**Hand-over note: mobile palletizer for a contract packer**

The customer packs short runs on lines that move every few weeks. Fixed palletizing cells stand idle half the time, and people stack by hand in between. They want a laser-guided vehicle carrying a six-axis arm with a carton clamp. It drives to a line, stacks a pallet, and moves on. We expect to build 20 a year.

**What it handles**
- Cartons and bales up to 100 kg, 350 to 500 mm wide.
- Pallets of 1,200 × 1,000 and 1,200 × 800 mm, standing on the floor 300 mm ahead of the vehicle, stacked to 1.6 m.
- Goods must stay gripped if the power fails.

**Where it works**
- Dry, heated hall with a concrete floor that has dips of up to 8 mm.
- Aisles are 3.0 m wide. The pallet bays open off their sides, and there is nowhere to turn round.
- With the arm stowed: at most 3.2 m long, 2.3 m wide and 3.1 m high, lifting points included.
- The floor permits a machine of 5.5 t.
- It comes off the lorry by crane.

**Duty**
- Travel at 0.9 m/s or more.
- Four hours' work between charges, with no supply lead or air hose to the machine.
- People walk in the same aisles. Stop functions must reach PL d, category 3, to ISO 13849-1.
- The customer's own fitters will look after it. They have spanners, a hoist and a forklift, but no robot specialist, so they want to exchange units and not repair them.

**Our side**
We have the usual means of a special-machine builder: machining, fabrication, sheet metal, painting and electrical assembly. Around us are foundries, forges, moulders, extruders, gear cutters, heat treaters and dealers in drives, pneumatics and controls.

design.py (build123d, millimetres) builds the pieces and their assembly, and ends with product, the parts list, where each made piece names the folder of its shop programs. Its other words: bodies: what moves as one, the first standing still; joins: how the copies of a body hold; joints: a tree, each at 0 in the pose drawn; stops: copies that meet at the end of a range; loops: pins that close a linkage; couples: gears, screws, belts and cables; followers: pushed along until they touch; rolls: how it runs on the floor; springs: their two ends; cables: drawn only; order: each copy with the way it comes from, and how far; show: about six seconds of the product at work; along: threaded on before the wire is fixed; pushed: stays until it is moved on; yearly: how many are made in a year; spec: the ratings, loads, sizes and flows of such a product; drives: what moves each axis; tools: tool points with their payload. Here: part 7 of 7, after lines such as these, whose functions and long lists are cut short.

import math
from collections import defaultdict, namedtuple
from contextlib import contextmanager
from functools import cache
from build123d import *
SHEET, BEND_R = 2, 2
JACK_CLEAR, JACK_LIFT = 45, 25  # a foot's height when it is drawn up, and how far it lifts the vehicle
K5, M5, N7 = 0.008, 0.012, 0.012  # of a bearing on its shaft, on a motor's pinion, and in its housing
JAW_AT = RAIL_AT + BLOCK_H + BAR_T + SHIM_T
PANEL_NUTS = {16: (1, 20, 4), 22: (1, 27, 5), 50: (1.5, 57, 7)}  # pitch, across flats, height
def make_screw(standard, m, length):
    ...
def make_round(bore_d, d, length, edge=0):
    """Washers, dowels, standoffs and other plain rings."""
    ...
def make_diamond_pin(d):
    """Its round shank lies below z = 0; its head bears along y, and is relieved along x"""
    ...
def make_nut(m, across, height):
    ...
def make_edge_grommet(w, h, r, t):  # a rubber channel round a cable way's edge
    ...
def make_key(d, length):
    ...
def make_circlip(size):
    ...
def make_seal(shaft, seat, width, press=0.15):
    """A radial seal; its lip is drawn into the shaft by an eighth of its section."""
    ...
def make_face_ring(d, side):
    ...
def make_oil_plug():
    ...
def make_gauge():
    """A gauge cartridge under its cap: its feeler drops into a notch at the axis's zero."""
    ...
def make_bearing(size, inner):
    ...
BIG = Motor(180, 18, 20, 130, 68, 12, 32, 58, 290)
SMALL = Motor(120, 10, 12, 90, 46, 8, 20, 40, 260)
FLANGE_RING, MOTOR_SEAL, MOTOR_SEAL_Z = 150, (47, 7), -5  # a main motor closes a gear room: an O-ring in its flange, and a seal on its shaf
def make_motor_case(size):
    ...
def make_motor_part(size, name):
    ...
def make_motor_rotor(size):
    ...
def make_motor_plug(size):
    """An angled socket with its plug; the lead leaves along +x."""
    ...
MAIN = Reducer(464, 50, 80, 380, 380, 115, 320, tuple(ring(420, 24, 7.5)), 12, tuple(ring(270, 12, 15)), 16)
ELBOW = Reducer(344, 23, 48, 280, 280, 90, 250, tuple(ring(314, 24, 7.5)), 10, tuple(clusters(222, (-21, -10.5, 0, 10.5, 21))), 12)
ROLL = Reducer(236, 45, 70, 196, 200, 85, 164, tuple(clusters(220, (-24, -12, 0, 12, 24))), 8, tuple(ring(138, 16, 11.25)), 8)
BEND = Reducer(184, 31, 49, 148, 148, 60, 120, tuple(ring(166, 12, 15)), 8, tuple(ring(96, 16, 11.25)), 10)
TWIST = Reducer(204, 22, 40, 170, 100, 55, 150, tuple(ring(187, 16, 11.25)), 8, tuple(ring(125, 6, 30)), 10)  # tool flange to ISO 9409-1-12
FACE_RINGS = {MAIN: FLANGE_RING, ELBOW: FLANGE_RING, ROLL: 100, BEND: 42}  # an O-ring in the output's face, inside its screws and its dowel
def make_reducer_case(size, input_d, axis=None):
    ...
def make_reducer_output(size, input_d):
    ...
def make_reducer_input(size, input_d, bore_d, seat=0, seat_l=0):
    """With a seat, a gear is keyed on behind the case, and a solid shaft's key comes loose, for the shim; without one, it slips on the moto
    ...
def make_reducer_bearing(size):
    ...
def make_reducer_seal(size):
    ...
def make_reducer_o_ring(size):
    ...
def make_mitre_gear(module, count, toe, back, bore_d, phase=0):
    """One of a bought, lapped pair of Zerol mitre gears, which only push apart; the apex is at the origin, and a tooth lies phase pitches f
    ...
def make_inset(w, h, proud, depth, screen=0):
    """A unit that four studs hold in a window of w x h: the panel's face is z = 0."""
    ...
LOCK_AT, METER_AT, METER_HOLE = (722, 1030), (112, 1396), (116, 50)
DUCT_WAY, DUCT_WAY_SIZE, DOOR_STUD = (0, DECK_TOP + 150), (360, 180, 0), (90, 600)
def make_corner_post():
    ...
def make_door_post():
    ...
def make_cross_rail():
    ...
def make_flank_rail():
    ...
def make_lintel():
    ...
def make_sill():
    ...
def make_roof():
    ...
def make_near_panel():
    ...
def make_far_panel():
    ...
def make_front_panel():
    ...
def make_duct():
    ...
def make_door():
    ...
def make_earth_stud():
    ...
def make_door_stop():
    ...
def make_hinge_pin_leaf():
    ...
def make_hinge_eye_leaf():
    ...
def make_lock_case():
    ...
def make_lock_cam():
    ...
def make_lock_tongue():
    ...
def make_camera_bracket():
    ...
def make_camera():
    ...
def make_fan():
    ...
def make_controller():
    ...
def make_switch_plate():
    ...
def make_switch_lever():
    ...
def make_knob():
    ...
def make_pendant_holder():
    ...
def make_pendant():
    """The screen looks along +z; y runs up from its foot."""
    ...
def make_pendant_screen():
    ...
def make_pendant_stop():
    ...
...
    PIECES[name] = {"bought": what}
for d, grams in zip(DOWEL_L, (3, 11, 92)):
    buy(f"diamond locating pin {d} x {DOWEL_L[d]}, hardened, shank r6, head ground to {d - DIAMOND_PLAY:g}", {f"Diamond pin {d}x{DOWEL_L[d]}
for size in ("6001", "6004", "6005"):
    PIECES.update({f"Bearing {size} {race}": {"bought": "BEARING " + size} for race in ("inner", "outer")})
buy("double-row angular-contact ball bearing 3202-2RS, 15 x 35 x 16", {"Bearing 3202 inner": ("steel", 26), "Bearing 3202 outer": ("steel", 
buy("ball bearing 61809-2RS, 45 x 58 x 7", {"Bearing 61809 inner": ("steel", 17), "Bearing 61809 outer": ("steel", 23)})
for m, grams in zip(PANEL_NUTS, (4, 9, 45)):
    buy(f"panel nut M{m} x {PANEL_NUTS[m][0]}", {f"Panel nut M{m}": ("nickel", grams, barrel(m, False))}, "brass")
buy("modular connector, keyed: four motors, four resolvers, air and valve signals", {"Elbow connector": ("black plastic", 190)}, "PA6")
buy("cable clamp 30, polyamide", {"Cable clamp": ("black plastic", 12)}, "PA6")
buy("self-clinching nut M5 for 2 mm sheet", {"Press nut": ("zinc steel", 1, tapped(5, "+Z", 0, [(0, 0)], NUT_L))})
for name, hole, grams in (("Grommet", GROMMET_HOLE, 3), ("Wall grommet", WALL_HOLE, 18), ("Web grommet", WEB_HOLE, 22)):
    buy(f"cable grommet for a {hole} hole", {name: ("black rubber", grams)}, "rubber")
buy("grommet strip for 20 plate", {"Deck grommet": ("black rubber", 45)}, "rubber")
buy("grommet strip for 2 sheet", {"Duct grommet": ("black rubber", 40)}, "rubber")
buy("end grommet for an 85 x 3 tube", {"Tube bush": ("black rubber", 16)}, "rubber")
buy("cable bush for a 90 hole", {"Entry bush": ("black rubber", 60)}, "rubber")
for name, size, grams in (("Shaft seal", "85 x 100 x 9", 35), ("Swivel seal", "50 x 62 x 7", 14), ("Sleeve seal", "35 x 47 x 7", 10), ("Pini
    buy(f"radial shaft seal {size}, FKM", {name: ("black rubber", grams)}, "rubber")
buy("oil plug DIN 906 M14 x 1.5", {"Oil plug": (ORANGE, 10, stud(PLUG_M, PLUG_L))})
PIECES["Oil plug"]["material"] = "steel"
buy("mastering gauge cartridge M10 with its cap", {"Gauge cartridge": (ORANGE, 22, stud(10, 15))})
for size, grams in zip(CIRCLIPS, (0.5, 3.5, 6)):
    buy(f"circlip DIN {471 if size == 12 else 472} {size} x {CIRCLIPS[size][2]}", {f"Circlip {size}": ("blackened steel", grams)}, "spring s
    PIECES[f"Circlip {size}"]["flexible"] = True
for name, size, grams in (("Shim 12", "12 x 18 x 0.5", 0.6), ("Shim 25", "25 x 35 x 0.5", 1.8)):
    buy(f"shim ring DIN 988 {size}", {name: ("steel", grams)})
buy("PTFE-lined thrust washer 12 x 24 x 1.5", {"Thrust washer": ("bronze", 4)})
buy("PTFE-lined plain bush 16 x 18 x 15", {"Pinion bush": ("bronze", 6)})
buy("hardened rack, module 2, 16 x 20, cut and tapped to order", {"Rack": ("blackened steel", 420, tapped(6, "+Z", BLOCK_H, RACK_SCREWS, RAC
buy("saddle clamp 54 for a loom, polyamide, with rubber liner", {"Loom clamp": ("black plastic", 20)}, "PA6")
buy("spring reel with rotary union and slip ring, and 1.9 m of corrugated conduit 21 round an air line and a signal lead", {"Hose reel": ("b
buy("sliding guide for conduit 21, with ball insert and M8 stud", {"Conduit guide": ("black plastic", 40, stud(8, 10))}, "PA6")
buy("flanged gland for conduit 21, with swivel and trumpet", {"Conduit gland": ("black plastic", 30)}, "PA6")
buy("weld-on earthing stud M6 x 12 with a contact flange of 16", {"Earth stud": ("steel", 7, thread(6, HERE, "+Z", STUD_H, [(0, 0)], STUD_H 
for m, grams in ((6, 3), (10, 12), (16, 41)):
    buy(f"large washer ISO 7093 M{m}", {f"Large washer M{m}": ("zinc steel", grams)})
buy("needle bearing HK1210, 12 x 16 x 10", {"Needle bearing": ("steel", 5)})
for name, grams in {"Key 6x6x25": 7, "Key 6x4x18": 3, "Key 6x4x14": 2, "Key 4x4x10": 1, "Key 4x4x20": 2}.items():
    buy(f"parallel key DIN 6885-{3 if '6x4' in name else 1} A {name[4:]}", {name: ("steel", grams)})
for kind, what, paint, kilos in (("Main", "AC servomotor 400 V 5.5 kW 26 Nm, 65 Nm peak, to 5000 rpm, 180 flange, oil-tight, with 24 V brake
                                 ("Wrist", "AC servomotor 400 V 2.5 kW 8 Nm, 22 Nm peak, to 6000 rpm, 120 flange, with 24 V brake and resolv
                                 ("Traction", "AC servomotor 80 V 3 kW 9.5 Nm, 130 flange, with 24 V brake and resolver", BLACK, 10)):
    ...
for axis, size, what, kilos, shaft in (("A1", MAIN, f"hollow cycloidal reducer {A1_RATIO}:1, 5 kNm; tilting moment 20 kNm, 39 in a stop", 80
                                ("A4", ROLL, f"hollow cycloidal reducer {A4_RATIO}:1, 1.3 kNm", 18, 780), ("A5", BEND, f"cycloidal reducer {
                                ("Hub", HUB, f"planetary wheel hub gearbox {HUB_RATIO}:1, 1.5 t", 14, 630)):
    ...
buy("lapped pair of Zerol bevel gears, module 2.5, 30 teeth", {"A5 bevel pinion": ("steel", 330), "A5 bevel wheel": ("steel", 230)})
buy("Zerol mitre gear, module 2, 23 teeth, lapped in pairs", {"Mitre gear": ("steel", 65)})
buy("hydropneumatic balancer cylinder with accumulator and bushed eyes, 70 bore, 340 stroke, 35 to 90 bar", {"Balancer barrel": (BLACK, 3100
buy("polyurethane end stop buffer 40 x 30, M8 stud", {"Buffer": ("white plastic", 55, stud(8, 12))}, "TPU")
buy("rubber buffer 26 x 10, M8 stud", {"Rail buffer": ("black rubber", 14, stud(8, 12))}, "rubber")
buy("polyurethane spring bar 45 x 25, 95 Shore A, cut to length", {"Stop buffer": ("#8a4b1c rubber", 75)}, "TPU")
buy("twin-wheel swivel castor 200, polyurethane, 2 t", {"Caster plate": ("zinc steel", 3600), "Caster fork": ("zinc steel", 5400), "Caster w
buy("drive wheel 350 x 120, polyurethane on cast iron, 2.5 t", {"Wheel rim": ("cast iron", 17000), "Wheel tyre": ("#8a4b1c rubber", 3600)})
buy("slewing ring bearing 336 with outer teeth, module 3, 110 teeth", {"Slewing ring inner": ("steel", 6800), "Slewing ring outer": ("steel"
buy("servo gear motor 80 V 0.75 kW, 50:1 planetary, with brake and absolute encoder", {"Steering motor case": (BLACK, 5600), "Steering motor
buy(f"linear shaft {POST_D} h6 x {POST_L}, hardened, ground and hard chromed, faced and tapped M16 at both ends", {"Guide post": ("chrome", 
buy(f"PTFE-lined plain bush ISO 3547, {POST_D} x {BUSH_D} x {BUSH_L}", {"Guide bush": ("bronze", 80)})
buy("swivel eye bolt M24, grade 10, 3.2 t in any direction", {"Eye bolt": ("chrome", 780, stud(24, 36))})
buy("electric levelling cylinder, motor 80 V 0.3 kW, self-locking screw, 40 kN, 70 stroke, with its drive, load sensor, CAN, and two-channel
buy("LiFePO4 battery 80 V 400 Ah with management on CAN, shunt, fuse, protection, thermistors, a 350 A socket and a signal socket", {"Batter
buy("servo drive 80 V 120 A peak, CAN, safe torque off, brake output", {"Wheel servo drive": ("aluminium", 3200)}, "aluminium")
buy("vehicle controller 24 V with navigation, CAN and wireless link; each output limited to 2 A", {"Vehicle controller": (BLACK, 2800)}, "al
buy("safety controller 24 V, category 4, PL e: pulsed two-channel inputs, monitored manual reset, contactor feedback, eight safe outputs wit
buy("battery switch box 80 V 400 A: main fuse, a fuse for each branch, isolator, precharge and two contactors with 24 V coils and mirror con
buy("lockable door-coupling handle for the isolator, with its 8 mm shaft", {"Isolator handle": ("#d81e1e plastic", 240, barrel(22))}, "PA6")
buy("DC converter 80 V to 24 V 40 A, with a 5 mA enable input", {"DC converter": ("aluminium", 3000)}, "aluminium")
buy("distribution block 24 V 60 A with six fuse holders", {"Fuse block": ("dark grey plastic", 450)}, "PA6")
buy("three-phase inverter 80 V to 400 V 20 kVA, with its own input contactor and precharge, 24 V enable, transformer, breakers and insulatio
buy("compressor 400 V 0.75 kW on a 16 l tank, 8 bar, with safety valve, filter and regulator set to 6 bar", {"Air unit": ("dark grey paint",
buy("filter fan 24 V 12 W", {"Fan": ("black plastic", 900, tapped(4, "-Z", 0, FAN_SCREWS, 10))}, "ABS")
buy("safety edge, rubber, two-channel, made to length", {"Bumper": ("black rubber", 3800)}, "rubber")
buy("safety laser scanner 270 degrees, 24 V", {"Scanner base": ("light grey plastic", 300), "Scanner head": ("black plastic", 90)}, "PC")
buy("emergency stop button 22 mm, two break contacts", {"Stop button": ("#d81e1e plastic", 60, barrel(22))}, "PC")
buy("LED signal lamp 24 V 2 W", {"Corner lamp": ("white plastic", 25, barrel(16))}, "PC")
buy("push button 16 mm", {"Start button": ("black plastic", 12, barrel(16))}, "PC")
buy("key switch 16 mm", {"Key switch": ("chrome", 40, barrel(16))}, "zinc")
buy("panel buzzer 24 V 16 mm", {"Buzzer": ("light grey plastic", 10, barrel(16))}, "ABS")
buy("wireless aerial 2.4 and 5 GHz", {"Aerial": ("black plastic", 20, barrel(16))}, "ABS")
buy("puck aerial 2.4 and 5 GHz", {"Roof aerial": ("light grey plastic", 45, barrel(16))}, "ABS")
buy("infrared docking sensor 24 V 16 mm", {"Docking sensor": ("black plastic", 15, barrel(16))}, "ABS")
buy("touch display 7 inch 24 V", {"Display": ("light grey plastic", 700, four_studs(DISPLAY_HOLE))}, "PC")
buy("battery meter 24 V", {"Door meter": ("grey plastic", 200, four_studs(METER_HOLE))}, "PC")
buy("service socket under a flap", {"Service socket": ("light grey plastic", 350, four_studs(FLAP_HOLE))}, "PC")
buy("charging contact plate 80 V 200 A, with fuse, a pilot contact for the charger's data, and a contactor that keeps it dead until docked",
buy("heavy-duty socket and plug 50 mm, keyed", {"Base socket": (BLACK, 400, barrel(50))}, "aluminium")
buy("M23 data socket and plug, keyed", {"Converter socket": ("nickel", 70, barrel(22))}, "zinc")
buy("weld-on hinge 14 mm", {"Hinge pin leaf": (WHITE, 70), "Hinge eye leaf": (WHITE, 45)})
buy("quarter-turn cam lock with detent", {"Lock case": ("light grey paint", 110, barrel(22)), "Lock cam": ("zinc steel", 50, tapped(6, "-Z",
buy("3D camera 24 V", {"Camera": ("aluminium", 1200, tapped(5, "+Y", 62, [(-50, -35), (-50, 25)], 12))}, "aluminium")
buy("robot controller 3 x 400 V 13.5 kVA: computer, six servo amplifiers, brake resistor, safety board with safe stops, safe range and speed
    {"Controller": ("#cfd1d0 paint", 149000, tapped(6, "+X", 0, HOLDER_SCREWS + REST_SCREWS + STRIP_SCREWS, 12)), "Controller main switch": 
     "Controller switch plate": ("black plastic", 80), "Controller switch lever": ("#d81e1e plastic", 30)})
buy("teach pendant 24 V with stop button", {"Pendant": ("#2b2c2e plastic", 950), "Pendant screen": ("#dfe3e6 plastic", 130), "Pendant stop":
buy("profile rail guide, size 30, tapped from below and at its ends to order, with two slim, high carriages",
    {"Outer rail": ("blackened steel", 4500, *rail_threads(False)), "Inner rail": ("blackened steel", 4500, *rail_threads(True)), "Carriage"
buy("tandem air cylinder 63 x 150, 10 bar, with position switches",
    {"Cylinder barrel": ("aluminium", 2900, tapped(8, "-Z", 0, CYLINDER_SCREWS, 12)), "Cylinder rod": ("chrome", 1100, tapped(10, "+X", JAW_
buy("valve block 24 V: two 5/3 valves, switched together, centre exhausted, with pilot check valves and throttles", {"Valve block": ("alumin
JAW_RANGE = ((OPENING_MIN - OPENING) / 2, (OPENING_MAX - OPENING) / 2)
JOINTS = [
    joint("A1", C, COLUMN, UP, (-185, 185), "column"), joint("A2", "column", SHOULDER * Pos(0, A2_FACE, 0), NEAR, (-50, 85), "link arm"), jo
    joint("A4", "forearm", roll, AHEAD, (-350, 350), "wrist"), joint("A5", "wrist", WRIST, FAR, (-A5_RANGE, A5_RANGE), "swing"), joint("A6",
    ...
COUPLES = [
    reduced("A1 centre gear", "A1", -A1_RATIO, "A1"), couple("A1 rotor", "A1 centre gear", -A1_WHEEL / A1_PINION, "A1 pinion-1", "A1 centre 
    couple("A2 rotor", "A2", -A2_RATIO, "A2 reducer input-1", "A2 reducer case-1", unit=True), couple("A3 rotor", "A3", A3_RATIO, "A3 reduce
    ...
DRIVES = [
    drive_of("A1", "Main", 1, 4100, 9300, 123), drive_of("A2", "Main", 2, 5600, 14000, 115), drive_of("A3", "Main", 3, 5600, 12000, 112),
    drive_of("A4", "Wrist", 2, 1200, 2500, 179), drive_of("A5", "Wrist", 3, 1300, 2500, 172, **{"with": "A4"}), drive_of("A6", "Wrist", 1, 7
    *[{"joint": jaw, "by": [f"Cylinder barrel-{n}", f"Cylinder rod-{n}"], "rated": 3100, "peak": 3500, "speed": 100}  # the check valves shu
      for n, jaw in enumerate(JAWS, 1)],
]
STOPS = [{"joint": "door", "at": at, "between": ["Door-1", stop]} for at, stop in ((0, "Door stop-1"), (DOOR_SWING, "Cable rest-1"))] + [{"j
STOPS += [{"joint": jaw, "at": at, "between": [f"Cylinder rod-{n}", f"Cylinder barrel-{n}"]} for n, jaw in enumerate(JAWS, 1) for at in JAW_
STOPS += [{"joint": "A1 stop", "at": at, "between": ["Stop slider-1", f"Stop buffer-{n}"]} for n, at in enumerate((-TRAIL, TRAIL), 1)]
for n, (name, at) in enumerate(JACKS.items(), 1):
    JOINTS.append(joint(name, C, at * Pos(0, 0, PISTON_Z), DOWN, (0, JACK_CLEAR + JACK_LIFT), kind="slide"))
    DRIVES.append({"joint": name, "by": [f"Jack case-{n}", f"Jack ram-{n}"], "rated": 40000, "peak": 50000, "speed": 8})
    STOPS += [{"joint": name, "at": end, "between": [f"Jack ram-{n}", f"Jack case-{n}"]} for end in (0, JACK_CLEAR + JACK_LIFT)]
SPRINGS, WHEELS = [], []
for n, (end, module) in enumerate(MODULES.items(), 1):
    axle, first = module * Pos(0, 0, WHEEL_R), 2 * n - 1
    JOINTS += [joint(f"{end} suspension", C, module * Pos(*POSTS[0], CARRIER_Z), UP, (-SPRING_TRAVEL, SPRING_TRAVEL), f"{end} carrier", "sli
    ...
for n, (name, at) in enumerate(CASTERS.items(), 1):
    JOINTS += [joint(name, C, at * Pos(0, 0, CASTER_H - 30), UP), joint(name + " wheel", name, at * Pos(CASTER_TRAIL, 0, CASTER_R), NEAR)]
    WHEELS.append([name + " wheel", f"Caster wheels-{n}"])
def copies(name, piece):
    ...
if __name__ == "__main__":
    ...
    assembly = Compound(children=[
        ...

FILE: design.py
        *copies("A1 reducer input", make_reducer_input(MAIN, 122, 88, 119, 34)),  # A1 reducer input
        *copies("A1 reducer bearing", make_reducer_bearing(MAIN)),  # A1 reducer bearing
        *copies("A1 reducer O-ring", make_reducer_o_ring(MAIN)),  # A1 reducer O-ring
        *copies("A1 reducer seal", make_reducer_seal(MAIN)),  # A1 reducer seal
        *copies("A1 reducer face O-ring", make_face_ring(FACE_RINGS[MAIN], 1)),  # A1 reducer face O-ring
        *copies("A1 centre gear", make_a1_centre_gear()),  # A1 centre gear
        *copies("Oil plug", make_oil_plug()),  # Oil plug
        *copies("Gauge cartridge", make_gauge()),  # Gauge cartridge
        *copies("Diamond pin 6x16", make_diamond_pin(6)),  # Diamond pin 6x16
        *copies("Diamond pin 10x24", make_diamond_pin(10)),  # Diamond pin 10x24
        *copies("Diamond pin 20x50", make_diamond_pin(20)),  # Diamond pin 20x50
        *copies("Base", make_base()),  # Base
        *copies("Cable tube", make_cable_tube()),  # Cable tube
        *copies("Tube bush", make_tube_bush()),  # Tube bush
        *copies("Main motor case", make_motor_case(BIG)),  # Main motor case
        *copies("Main motor O-ring", make_face_ring(FLANGE_RING, -1)),  # Main motor O-ring
        *copies("Main motor seal", make_seal(BIG.shaft, *MOTOR_SEAL, press=0)),  # Main motor seal
        *copies("Main motor rotor", make_motor_rotor(BIG)),  # Main motor rotor
        *copies("Main motor bearing", make_motor_part(BIG, "front bearing")),  # Main motor bearing
        *copies("Main motor stator", make_motor_part(BIG, "stator")),  # Main motor stator
        *copies("Main motor brake", make_motor_part(BIG, "brake")),  # Main motor brake
        *copies("Main motor resolver", make_motor_part(BIG, "resolver")),  # Main motor resolver
        *copies("Main motor plug", make_motor_plug("M23")),  # Main motor plug
        *copies("Main motor power plug", make_motor_plug("M40")),  # Main motor power plug
        *copies("A1 pinion", make_a1_pinion()),  # A1 pinion
        *copies("Link arm", make_link_arm()),  # Link arm
        *copies("A2 reducer case", make_reducer_case(MAIN, 56, "A2")),  # A2 reducer case
        *copies("A2 reducer output", make_reducer_output(MAIN, 56)),  # A2 reducer output
        *copies("A2 reducer input", make_reducer_input(MAIN, 56, BIG.shaft)),  # A2 reducer input
        *copies("A2 reducer bearing", make_reducer_bearing(MAIN)),  # A2 reducer bearing
        *copies("A2 reducer O-ring", make_reducer_o_ring(MAIN)),  # A2 reducer O-ring
        *copies("A2 reducer seal", make_reducer_seal(MAIN)),  # A2 reducer seal
        *copies("A2 reducer face O-ring", make_face_ring(FACE_RINGS[MAIN], 1)),  # A2 reducer face O-ring
        *copies("Stop block", make_stop_block()),  # Stop block
        *copies("Buffer", make_buffer()),  # Buffer
        *copies("Entry bush", make_entry_bush()),  # Entry bush
        *copies("Elbow connector", make_elbow_connector()),  # Elbow connector
        *copies("A3 reducer case", make_reducer_case(ELBOW, 56, "A3")),  # A3 reducer case
        *copies("A3 reducer output", make_reducer_output(ELBOW, 56)),  # A3 reducer output
        *copies("A3 reducer input", make_reducer_input(ELBOW, 56, BIG.shaft)),  # A3 reducer input
        *copies("A3 reducer bearing", make_reducer_bearing(ELBOW)),  # A3 reducer bearing
        *copies("A3 reducer O-ring", make_reducer_o_ring(ELBOW)),  # A3 reducer O-ring
        *copies("A3 reducer seal", make_reducer_seal(ELBOW)),  # A3 reducer seal
        *copies("A3 reducer face O-ring", make_face_ring(FACE_RINGS[ELBOW], 1)),  # A3 reducer face O-ring
        *copies("Balancer barrel", make_balancer_barrel()),  # Balancer barrel
        *copies("Balancer rod", make_balancer_rod()),  # Balancer rod
        *copies("Balancer pin", make_balancer_pin()),  # Balancer pin
        *copies("Converter tray", make_converter_tray()),  # Converter tray
        *copies("Converter socket", make_panel_part(22, 28, 26, 14)),  # Converter socket
        *copies("Resolver board", make_resolver_board()),  # Resolver board
        *copies("Converter lid", make_converter_lid()),  # Converter lid
        *copies("Forearm", make_forearm()),  # Forearm
        *copies("Clamp segment", make_clamp_segment()),  # Clamp segment
        *copies("Loom clamp", make_loom_clamp()),  # Loom clamp
        *copies("Hose reel", make_hose_reel()),  # Hose reel
        *copies("Loom arm", make_loom_arm()),  # Loom arm
        *copies("Guide arm", make_guide_arm()),  # Guide arm
        *copies("Guide plate", make_guide_plate()),  # Guide plate
        *copies("Conduit guide", make_conduit_guide()),  # Conduit guide
        *copies("Conduit gland", make_conduit_gland()),  # Conduit gland
        *copies("Sleeve seal", make_seal(REDUCING_D, 47, 7)),  # Sleeve seal
        *copies("Swivel seal", make_seal(SWIVEL_TRACK[0], *SWIVEL_SEAL)),  # Swivel seal
        *copies("Seal track", make_seal_track()),  # Seal track
        *copies("Pinion seal", make_seal(20 + M5, 30, 7)),  # Pinion seal
        *copies("Gear case", make_gear_case()),  # Gear case
        *copies("Bearing 6005 inner", make_bearing("6005", True)),  # Bearing 6005 inner
        *copies("Bearing 6005 outer", make_bearing("6005", False)),  # Bearing 6005 outer
        *copies("Wrist motor case", make_motor_case(SMALL)),  # Wrist motor case
        *copies("Wrist motor rotor", make_motor_rotor(SMALL)),  # Wrist motor rotor
        *copies("Wrist motor bearing", make_motor_part(SMALL, "front bearing")),  # Wrist motor bearing
        *copies("Wrist motor stator", make_motor_part(SMALL, "stator")),  # Wrist motor stator
        *copies("Wrist motor brake", make_motor_part(SMALL, "brake")),  # Wrist motor brake
        *copies("Wrist motor resolver", make_motor_part(SMALL, "resolver")),  # Wrist motor resolver
        *copies("Wrist motor plug", make_motor_plug("M23")),  # Wrist motor plug
        *copies("Reducing sleeve", make_reducing_sleeve()),  # Reducing sleeve
        *copies("Bearing 6004 inner", make_bearing("6004", True)),  # Bearing 6004 inner
        *copies("Bearing 6004 outer", make_bearing("6004", False)),  # Bearing 6004 outer
        *copies("A4 pinion", make_a4_pinion()),  # A4 pinion
        *copies("Key 6x6x25", make_key(20, 25)),  # Key 6x6x25
        *copies("Connecting shaft", make_connecting_shaft()),  # Connecting shaft
        *copies("Coupling sleeve", make_coupling_sleeve()),  # Coupling sleeve
        *copies("A5 pinion", make_a5_pinion()),  # A5 pinion
        *copies("Cable clamp", make_cable_clamp()),  # Cable clamp
        *copies("Wrist housing", make_wrist_housing()),  # Wrist housing
        *copies("A4 reducer case", make_reducer_case(ROLL, 44, "A4")),  # A4 reducer case
        *copies("A4 reducer output", make_reducer_output(ROLL, 44)),  # A4 reducer output
        *copies("A4 reducer input", make_reducer_input(ROLL, 44, 26, 40, 27)),  # A4 reducer input
        *copies("A4 reducer bearing", make_reducer_bearing(ROLL)),  # A4 reducer bearing
        *copies("A4 reducer seal", make_reducer_seal(ROLL)),  # A4 reducer seal
        *copies("A4 reducer face O-ring", make_face_ring(FACE_RINGS[ROLL], 1)),  # A4 reducer face O-ring
        *copies("A4 wheel", make_a4_wheel()),  # A4 wheel
        *copies("A5 tube", make_a5_tube()),  # A5 tube
        *copies("Key 6x4x18", make_key(25, 18)),  # Key 6x4x18
        *copies("Key 6x4x14", make_key(25, 14)),  # Key 6x4x14
        *copies("A5 wheel", make_a5_wheel()),  # A5 wheel
        *copies("Needle bearing", make_round(12.04, 16, 10)),  # Needle bearing
        *copies("A5 bevel pinion", make_mitre_gear(2.5, 30, 28, PINION_BACK, 25)),  # A5 bevel pinion
        *copies("Centre shaft", make_centre_shaft()),  # Centre shaft
        *copies("Key 4x4x10", make_key(12, 10)),  # Key 4x4x10
        *copies("Pinion spacer", make_pinion_spacer()),  # Pinion spacer
        *copies("Key 4x4x20", make_key(12, 20)),  # Key 4x4x20
        *copies("Thrust washer", make_round(12.2, 24, THRUST_T)),  # Thrust washer
        *copies("Shim 12", make_round(12.1, 18, SHIM)),  # Shim 12
        *copies("Shim 25", make_round(25.1, 35, SHIM)),  # Shim 25
        *copies("Circlip 12", make_circlip(12)),  # Circlip 12
        *copies("Circlip 35", make_circlip(35)),  # Circlip 35
        *copies("Circlip 47", make_circlip(47)),  # Circlip 47
        *copies("Mitre gear", make_mitre_gear(2, 23, 15, MITRE_BACK, 12)),  # Mitre gear
        *copies("Cross shaft", make_cross_shaft()),  # Cross shaft
        *copies("Bearing 3202 inner", make_bearing("3202", True)),  # Bearing 3202 inner
        *copies("Bearing 3202 outer", make_bearing("3202", False)),  # Bearing 3202 outer
        *copies("A5 reducer case", make_reducer_case(BEND, 28, "A5")),  # A5 reducer case
        *copies("A5 reducer output", make_reducer_output(BEND, 28)),  # A5 reducer output
        *copies("A5 reducer input", make_reducer_input(BEND, 28, 0, 25, 16)),  # A5 reducer input
        *copies("A5 reducer bearing", make_reducer_bearing(BEND)),  # A5 reducer bearing
        *copies("A5 reducer O-ring", make_reducer_o_ring(BEND)),  # A5 reducer O-ring
        *copies("A5 reducer seal", make_reducer_seal(BEND)),  # A5 reducer seal
        *copies("A5 reducer face O-ring", make_face_ring(FACE_RINGS[BEND], 1)),  # A5 reducer face O-ring
        *copies("A5 bevel wheel", make_mitre_gear(2.5, 30, 28, WHEEL_BACK, 25, phase=0.5)),  # A5 bevel wheel
        *copies("Swing body", make_swing_body()),  # Swing body
        *copies("A6 reducer case", make_reducer_case(TWIST, 20, "A6")),  # A6 reducer case
        *copies("A6 reducer output", make_reducer_output(TWIST, 20)),  # A6 reducer output
        *copies("A6 reducer input", make_reducer_input(TWIST, 20, 0, 12 + K5, 12)),  # A6 reducer input
        *copies("A6 reducer bearing", make_reducer_bearing(TWIST)),  # A6 reducer bearing
        *copies("A6 reducer O-ring", make_reducer_o_ring(TWIST)),  # A6 reducer O-ring
        *copies("A6 reducer seal", make_reducer_seal(TWIST)),  # A6 reducer seal
        *copies("Wrist cover", make_wrist_cover()),  # Wrist cover
        *copies("Bearing 61809 inner", make_bearing("61809", True)),  # Bearing 61809 inner
        *copies("Bearing 61809 outer", make_bearing("61809", False)),  # Bearing 61809 outer
        *copies("Side case", make_side_case()),  # Side case
        *copies("Idler pin", make_idler_pin()),  # Idler pin
        *copies("Idler gear", make_idler_gear()),  # Idler gear
        *copies("Bearing 6001 inner", make_bearing("6001", True)),  # Bearing 6001 inner
        *copies("Bearing 6001 outer", make_bearing("6001", False)),  # Bearing 6001 outer
        *copies("Side gear", make_side_gear()),  # Side gear
        *copies("Side lid", make_side_lid()),  # Side lid
        *copies("Washer M24", make_round(25, 44, 4)),  # Washer M24
        *copies("Washer M16", make_round(17, 30, 3)),  # Washer M16
        *copies("Washer M12", make_round(13, 24, 2.5)),  # Washer M12
        *copies("Box back", make_box_back()),  # Box back
        *copies("Base socket", make_panel_part(50, 72, 70, 30)),  # Base socket
        *copies("Panel nut M50", make_nut(50, *PANEL_NUTS[50][1:])),  # Panel nut M50
        *copies("Box plate", make_box_plate()),  # Box plate
        *copies("Box hood", make_box_hood()),  # Box hood
        *copies("Collar post", make_collar_post()),  # Collar post
        *copies("Collar shelf", make_collar_shelf()),  # Collar shelf
        *copies("Collar upper web", make_collar_upper_web()),  # Collar upper web
        *copies("Collar top near", make_collar_top_near()),  # Collar top near
        *copies("Collar lower web", make_collar_lower_web()),  # Collar lower web
        *copies("Collar gusset", make_collar_gusset()),  # Collar gusset
        *copies("Fork loop", make_fork_loop()),  # Fork loop
        *copies("Fork foot", make_fork_foot()),  # Fork foot
        *copies("Collar top far", make_collar_top_far()),  # Collar top far
        *copies("Gauge post", make_gauge_post()),  # Gauge post
        *copies("Track floor", make_track_floor()),  # Track floor
        *copies("Stop buffer", make_stop_buffer()),  # Stop buffer
        *copies("Stop slider", make_stop_slider()),  # Stop slider
        *copies("Stop track", make_stop_track()),  # Stop track
        *copies("Controller main switch", make_knob()),  # Controller main switch
        *copies("Controller knob", make_knob()),  # Controller knob
        *copies("Controller switch plate", make_switch_plate()),  # Controller switch plate
        *copies("Controller switch lever", make_switch_lever()),  # Controller switch lever
        *copies("Controller", make_controller()),  # Controller
        *copies("Inverter", make_inverter()),  # Inverter
        *copies("Air unit", make_air_unit()),  # Air unit
        *copies("Corner post", make_corner_post()),  # Corner post
        *copies("Cross rail", make_cross_rail()),  # Cross rail
        *copies("Flank rail", make_flank_rail()),  # Flank rail
        *copies("Roof", make_roof()),  # Roof
        *copies("Lintel", make_lintel()),  # Lintel
        *copies("Door post", make_door_post()),  # Door post
        *copies("Sill", make_sill()),  # Sill
        *copies("Door stop", make_door_stop()),  # Door stop
        *copies("Door", make_door()),  # Door
        *copies("Earth stud", make_earth_stud()),  # Earth stud
        *copies("Nut M6", make_nut(6, 10, 5.2)),  # Nut M6
        *copies("Nut M16", make_nut(16, 24, 14.8)),  # Nut M16
        *copies("Hinge pin leaf", make_hinge_pin_leaf()),  # Hinge pin leaf
        *copies("Hinge eye leaf", make_hinge_eye_leaf()),  # Hinge eye leaf
        *copies("Lock case", make_lock_case()),  # Lock case
        *copies("Lock cam", make_lock_cam()),  # Lock cam
        *copies("Lock tongue", make_lock_tongue()),  # Lock tongue
        *copies("Large washer M6", make_round(6.4, 18, 1.6)),  # Large washer M6
        *copies("Door meter", make_inset(*METER_HOLE, 5, 30, screen=6)),  # Door meter
        *copies("Roof aerial", make_panel_part(16, 48, 20, 14)),  # Roof aerial
        *copies("Front panel", make_front_panel()),  # Front panel
        *copies("Duct grommet", make_edge_grommet(*DUCT_WAY_SIZE, SHEET)),  # Duct grommet
        *copies("Duct", make_duct()),  # Duct
        *copies("Camera bracket", make_camera_bracket()),  # Camera bracket
        *copies("Camera", make_camera()),  # Camera
        *copies("Near panel", make_near_panel()),  # Near panel
        *copies("Fan", make_fan()),  # Fan
        *copies("Far panel", make_far_panel()),  # Far panel
        *copies("Hook strip", make_hook_strip()),  # Hook strip
        *copies("Cable hook", make_cable_hook()),  # Cable hook
        *copies("Cable rest", make_cable_rest()),  # Cable rest
        *copies("Pendant holder", make_pendant_holder()),  # Pendant holder
        *copies("Pendant", make_pendant()),  # Pendant
        *copies("Pendant screen", make_pendant_screen()),  # Pendant screen
        *copies("Pendant stop", make_pendant_stop()),  # Pendant stop
        *copies("Dowel 10x24", make_round(0, 10, 24, 1)),  # Dowel 10x24
        *copies("Tool spool", make_tool_spool()),  # Tool spool
        *copies("Square plate", make_square_plate()),  # Square plate
        *copies("Tool ring", make_tool_ring()),  # Tool ring
        *copies("Tool sleeve", make_tool_sleeve()),  # Tool sleeve
        *copies("Back plate", make_back_plate()),  # Back plate
        *copies("Pinion post", make_pinion_post()),  # Pinion post
        *copies("Centring pinion", make_centring_pinion()),  # Centring pinion
        *copies("Pinion bush", make_round(16.02, CENTRING_BORE + 0.02, CENTRING_W)),  # Pinion bush
        *copies("Large washer M10", make_round(10.5, 30, 2.5)),  # Large washer M10
        *copies("Rack", make_rack()),  # Rack
        *copies("Rail end plate", make_rail_end_plate()),  # Rail end plate
        *copies("Outer rail", make_rail(False)),  # Outer rail
        *copies("Carriage", make_carriage()),  # Carriage
        *copies("Slide bar", make_slide_bar()),  # Slide bar
        *copies("Rail buffer", make_rail_buffer()),  # Rail buffer
        *copies("Inner rail", make_rail(True)),  # Inner rail
        *copies("Cylinder barrel", make_cylinder_barrel()),  # Cylinder barrel
        *copies("Cylinder rod", make_cylinder_rod()),  # Cylinder rod
        *copies("End bar", make_end_bar()),  # End bar
        *copies("Rod lug", make_rod_lug()),  # Rod lug
        *copies("Jaw shim", make_jaw_shim()),  # Jaw shim
        *copies("Jaw foot", make_jaw_foot()),  # Jaw foot
        *copies("Jaw", make_jaw()),  # Jaw
        *copies("Jaw pad", make_jaw_pad()),  # Jaw pad
        *copies("Valve block", make_valve_block()),  # Valve block
        *copies("Sunk screw M4x12", make_screw("ISO10642", 4, 12)),  # Sunk screw M4x12
        *copies("Sunk screw M5x20", make_screw("ISO10642", 5, 20)),  # Sunk screw M5x20
        *copies("Sunk screw M8x25", make_screw("ISO10642", 8, 25)),  # Sunk screw M8x25
        *copies("Sunk screw M8x30", make_screw("ISO10642", 8, 30)),  # Sunk screw M8x30
        *copies("Sunk screw M8x35", make_screw("ISO10642", 8, 35)),  # Sunk screw M8x35
        *copies("Sunk screw M10x20", make_screw("ISO10642", 10, 20)),  # Sunk screw M10x20
        *copies("Sunk screw M10x40", make_screw("ISO10642", 10, 40)),  # Sunk screw M10x40
        *copies("Sunk screw M12x50", make_screw("ISO10642", 12, 50)),  # Sunk screw M12x50
        *copies("Sunk screw M12x70", make_screw("ISO10642", 12, 70)),  # Sunk screw M12x70
        *copies("Bolt M16x35", make_screw("ISO4017", 16, 35)),  # Bolt M16x35
        *copies("Bolt M16x40", make_screw("ISO4017", 16, 40)),  # Bolt M16x40
        *copies("Bolt M16x50", make_screw("ISO4017", 16, 50)),  # Bolt M16x50
        *copies("Bolt M24x140", make_screw("ISO4017", 24, 140)),  # Bolt M24x140
        *copies("Set screw M6x6", make_screw("ISO4026", 6, 6)),  # Set screw M6x6
        *copies("Screw M5x8", make_screw("ISO4762", 5, 8)),  # Screw M5x8
        *copies("Screw M5x12", make_screw("ISO4762", 5, 12)),  # Screw M5x12
        *copies("Screw M5x16", make_screw("ISO4762", 5, 16)),  # Screw M5x16
        *copies("Screw M6x12", make_screw("ISO4762", 6, 12)),  # Screw M6x12
        *copies("Screw M6x16", make_screw("ISO4762", 6, 16)),  # Screw M6x16
        *copies("Screw M6x20", make_screw("ISO4762", 6, 20)),  # Screw M6x20
        *copies("Screw M8x16", make_screw("ISO4762", 8, 16)),  # Screw M8x16
        *copies("Screw M8x20", make_screw("ISO4762", 8, 20)),  # Screw M8x20
        *copies("Screw M8x25", make_screw("ISO4762", 8, 25)),  # Screw M8x25
        *copies("Screw M8x30", make_screw("ISO4762", 8, 30)),  # Screw M8x30
        *copies("Screw M8x35", make_screw("ISO4762", 8, 35)),  # Screw M8x35
        *copies("Screw M8x40", make_screw("ISO4762", 8, 40)),  # Screw M8x40
        *copies("Screw M10x16", make_screw("ISO4762", 10, 16)),  # Screw M10x16
        *copies("Screw M10x30", make_screw("ISO4762", 10, 30)),  # Screw M10x30
        *copies("Screw M10x35", make_screw("ISO4762", 10, 35)),  # Screw M10x35
        *copies("Screw M10x40", make_screw("ISO4762", 10, 40)),  # Screw M10x40
        *copies("Screw M10x45", make_screw("ISO4762", 10, 45)),  # Screw M10x45
        *copies("Screw M10x55", make_screw("ISO4762", 10, 55)),  # Screw M10x55
        *copies("Screw M10x60", make_screw("ISO4762", 10, 60)),  # Screw M10x60
        *copies("Screw M10x65", make_screw("ISO4762", 10, 65)),  # Screw M10x65
        *copies("Screw M10x90", make_screw("ISO4762", 10, 90)),  # Screw M10x90
        *copies("Screw M10x100", make_screw("ISO4762", 10, 100)),  # Screw M10x100
        *copies("Screw M12x35", make_screw("ISO4762", 12, 35)),  # Screw M12x35
        *copies("Screw M12x40", make_screw("ISO4762", 12, 40)),  # Screw M12x40
        *copies("Screw M12x50", make_screw("ISO4762", 12, 50)),  # Screw M12x50
        *copies("Screw M12x55", make_screw("ISO4762", 12, 55)),  # Screw M12x55
        *copies("Screw M12x90", make_screw("ISO4762", 12, 90)),  # Screw M12x90
        *copies("Screw M16x30", make_screw("ISO4762", 16, 30)),  # Screw M16x30
        *copies("Screw M16x45", make_screw("ISO4762", 16, 45)),  # Screw M16x45
        *copies("Screw M16x55", make_screw("ISO4762", 16, 55)),  # Screw M16x55
        *copies("Screw M16x60", make_screw("ISO4762", 16, 60)),  # Screw M16x60
        *copies("Screw M16x90", make_screw("ISO4762", 16, 90)),  # Screw M16x90
        *copies("Screw M16x100", make_screw("ISO4762", 16, 100)),  # Screw M16x100
        *copies("Screw M16x50", make_screw("ISO4762", 16, 50)),  # Screw M16x50
        *copies("Bolt M16x200", make_screw("ISO4017", 16, 200)),  # Bolt M16x200
        *copies("Sunk screw M10x30", make_screw("ISO10642", 10, 30)),  # Sunk screw M10x30
        *copies("Screw M6x70", make_screw("ISO4762", 6, 70)),  # Screw M6x70
        *copies("Screw M8x70", make_screw("ISO4762", 8, 70)),  # Screw M8x70
        *copies("Screw M12x60", make_screw("ISO4762", 12, 60)),  # Screw M12x60
        *copies("Screw M20x25", make_screw("ISO4762", 20, 25)),  # Screw M20x25
        *copies("Button screw M3x8", make_screw("ISO7380", 3, 8)),  # Button screw M3x8
        *copies("Button screw M4x10", make_screw("ISO7380", 4, 10)),  # Button screw M4x10
        *copies("Button screw M5x8", make_screw("ISO7380", 5, 8)),  # Button screw M5x8
        *copies("Button screw M5x12", make_screw("ISO7380", 5, 12)),  # Button screw M5x12
        *copies("Button screw M5x14", make_screw("ISO7380", 5, 14)),  # Button screw M5x14
        *copies("Button screw M6x12", make_screw("ISO7380", 6, 12)),  # Button screw M6x12
        *copies("Button screw M6x16", make_screw("ISO7380", 6, 16)),  # Button screw M6x16
        *copies("Button screw M6x35", make_screw("ISO7380", 6, 35)),  # Button screw M6x35
        *copies("Button screw M8x35", make_screw("ISO7380", 8, 35)),  # Button screw M8x35
        *copies("Button screw M8x60", make_screw("ISO7380", 8, 60)),  # Button screw M8x60
    ])

product = {
    "name": "Mobile palletizer",
    "yearly": 20,

    "pieces": PIECES,
    "bodies": dict(BODIES),
    "joins": JOINS,
    "joints": JOINTS,
    "couples": COUPLES,
    "drives": DRIVES,
    "stops": STOPS,
    "followers": [{"joint": "A1 stop", "between": ["Stop slider-1", "Screw M20x25-1"], "pushed": True}],
    "springs": SPRINGS,
    "loops": [{"between": ["balancer rod", "link arm"], "at": xyz(eye(lever)), "axis": list(FAR)}],
    "rolls": {"along": list(AHEAD), "wheels": WHEELS},
    "tools": [{"on": "Back plate-1", "at": xyz(TOOL, (0, 0, JAW_AT + 100)), "payload_kg": 100}],  # 210 kg on the flange, less the gripper
    # 80 V rail, not earthed: LiFePO4 battery, 400 Ah, 300 A peak, as the arm and the wheels never work together; two 95 mm2 cores to the contactor box's isolator, whose handle is on the far skirt, and its main fuse.
    #   Behind these and ahead of the contactors, by a fuse each: the charging plate (200 A, two cores of 50 mm2), the DC converter (15 A) and the inverter (250 A peak, two cores of 70 mm2). No stop takes their supply away.
    #   Behind the contactors, by a fuse each: wheel servo drives 1 and 2 (traction, 45 A, 120 A peak, 10 mm2, M40 plugs), 3 and 4 (steering, 30 A peak, 4 mm2) and the four jacks (12 A, 1.5 mm2).
    #   Each drive feeds its motor and that motor's 24 V brake by one lead; the traction resolvers have leads of their own, the steering encoders share the motor's.
    # 400 V rail: inverter, 20 kVA, three phases and earth; to the robot controller (20 A, 4 x 6 mm2) and the compressor (2 A).
    #   Earth straps join the inverter, the arm's connection box and the door to the deck; the panels are earthed by their screws, and each motor by its lead.
    #   The controller's six amplifiers (64 A peak for A1 to A3, on M40 plugs; 32 A for A4 to A6, on M23) and its 24 V brake outputs (2 A each) reach base socket 1, and from there each motor by a lead of its own.
    #   The six resolvers go to the resolver board, which takes 24 V, 0.4 A from the controller and answers on RS-485, through base socket 2.
    #   Base socket 3 carries air at 6 bar and the controller's 24 V, 1 A, for the valve block and the cylinders' switches. The pendant hangs on the controller.
    # 24 V rail: DC converter, 40 A, which runs only while both key switches, in series on its enable input, are on; by 6 mm2 to the fuse block beside it.
    #   From there by a fuse each: the vehicle controller (6 A, fuse 10 A, 1.5 mm2), and on 0.75 mm2 the stop relay board with the safety controller (1.5 A, fuse 4 A), each fan (0.5 A, fuse 2 A) and the inverter's enable (fuse 1 A).
    #   The vehicle controller feeds and reads camera, display, meter, lamps, buzzers, aerials, docking sensor and service socket, the scanners by way of the safety controller, and the four drives and four jacks on CAN.
    #   The battery's management is on CAN too, with charge, current, temperatures and alarms. The charging plate's signal lead works its contactor, and takes the management's limits to the charger by the pilot contact.
    # Emergency stop, category 3, PL d: four buttons and the pendant's button lie in series in two chains, each on its own test pulses from the safety controller; the sensing edges have two chains of their own.
    #   Two force-guided relays open both channels of the robot controller's stop input at once: it brakes the arm on its motors, then cuts its drives and closes the brakes.
    #   The wheels ramp down as well; after 0.8 s separate outputs take their torque off and drop two more relays, one for each contactor. Every brake closes without current.
    #   It holds until a start button is pressed and let go, and only if the relays' break contacts and the contactors' mirror contacts have all closed.
    # Protective stop: a scanner field or a sensing edge stops the wheels in the same way, and the arm under power, by the safe fieldbus between the safety controller and the robot controller.
    #   The jaws keep their grip. Work goes on by itself once a scanner's field is clear, and after an edge by a start button.
    # Interlock, in the safety controller: it reads each jack's safety switches by a lead of their own, and "arm stowed" from the robot controller's safe range monitoring.
    #   The arm's protective stop is lifted, for the pendant too, only with all four jacks down under load. The contactors, and so jacks and wheels, are on only with the arm stowed, and the wheels have torque only with all four jacks up.
    # A cable is drawn as one sheath with all its cores, and without its plugs, lugs and ties
    "cables": CABLES,
    "order": ORDER[0],
    "show": [
        {"move": {"roll": 500}, "seconds": 1.2},
        {"move": dict.fromkeys(JACKS, JACK_CLEAR), "seconds": 0.5},
        {"move": {"A1": 80, "A2": 35, "A3": -5, "A5": -60, "A6": 60, "near jaw": JAW_RANGE[1]}, "seconds": 1.4},
        {"move": {"A2": 55, "A3": 10, "A5": -25}, "seconds": 0.7},
        {"move": {"near jaw": JAW_RANGE[0]}, "seconds": 0.6},
        {"move": {"A1": 0, "A2": 5, "A3": 0, "A4": 45, "A5": -70, "A6": 0}, "seconds": 1.2},
        {"move": {"A1": -80, "A2": 45, "A3": 5, "A4": 0, "A5": -40, "A6": -90}, "seconds": 1.2},
        {"move": {"near jaw": 0}, "seconds": 0.5},
        {"move": {"A1": 0, "A2": 0, "A3": 0, "A5": 0, "A6": 0}, "seconds": 1.2},
    ],
    "spec": {"grams": 4500000, "size": [None, None, 2775], "volts": 80},
}
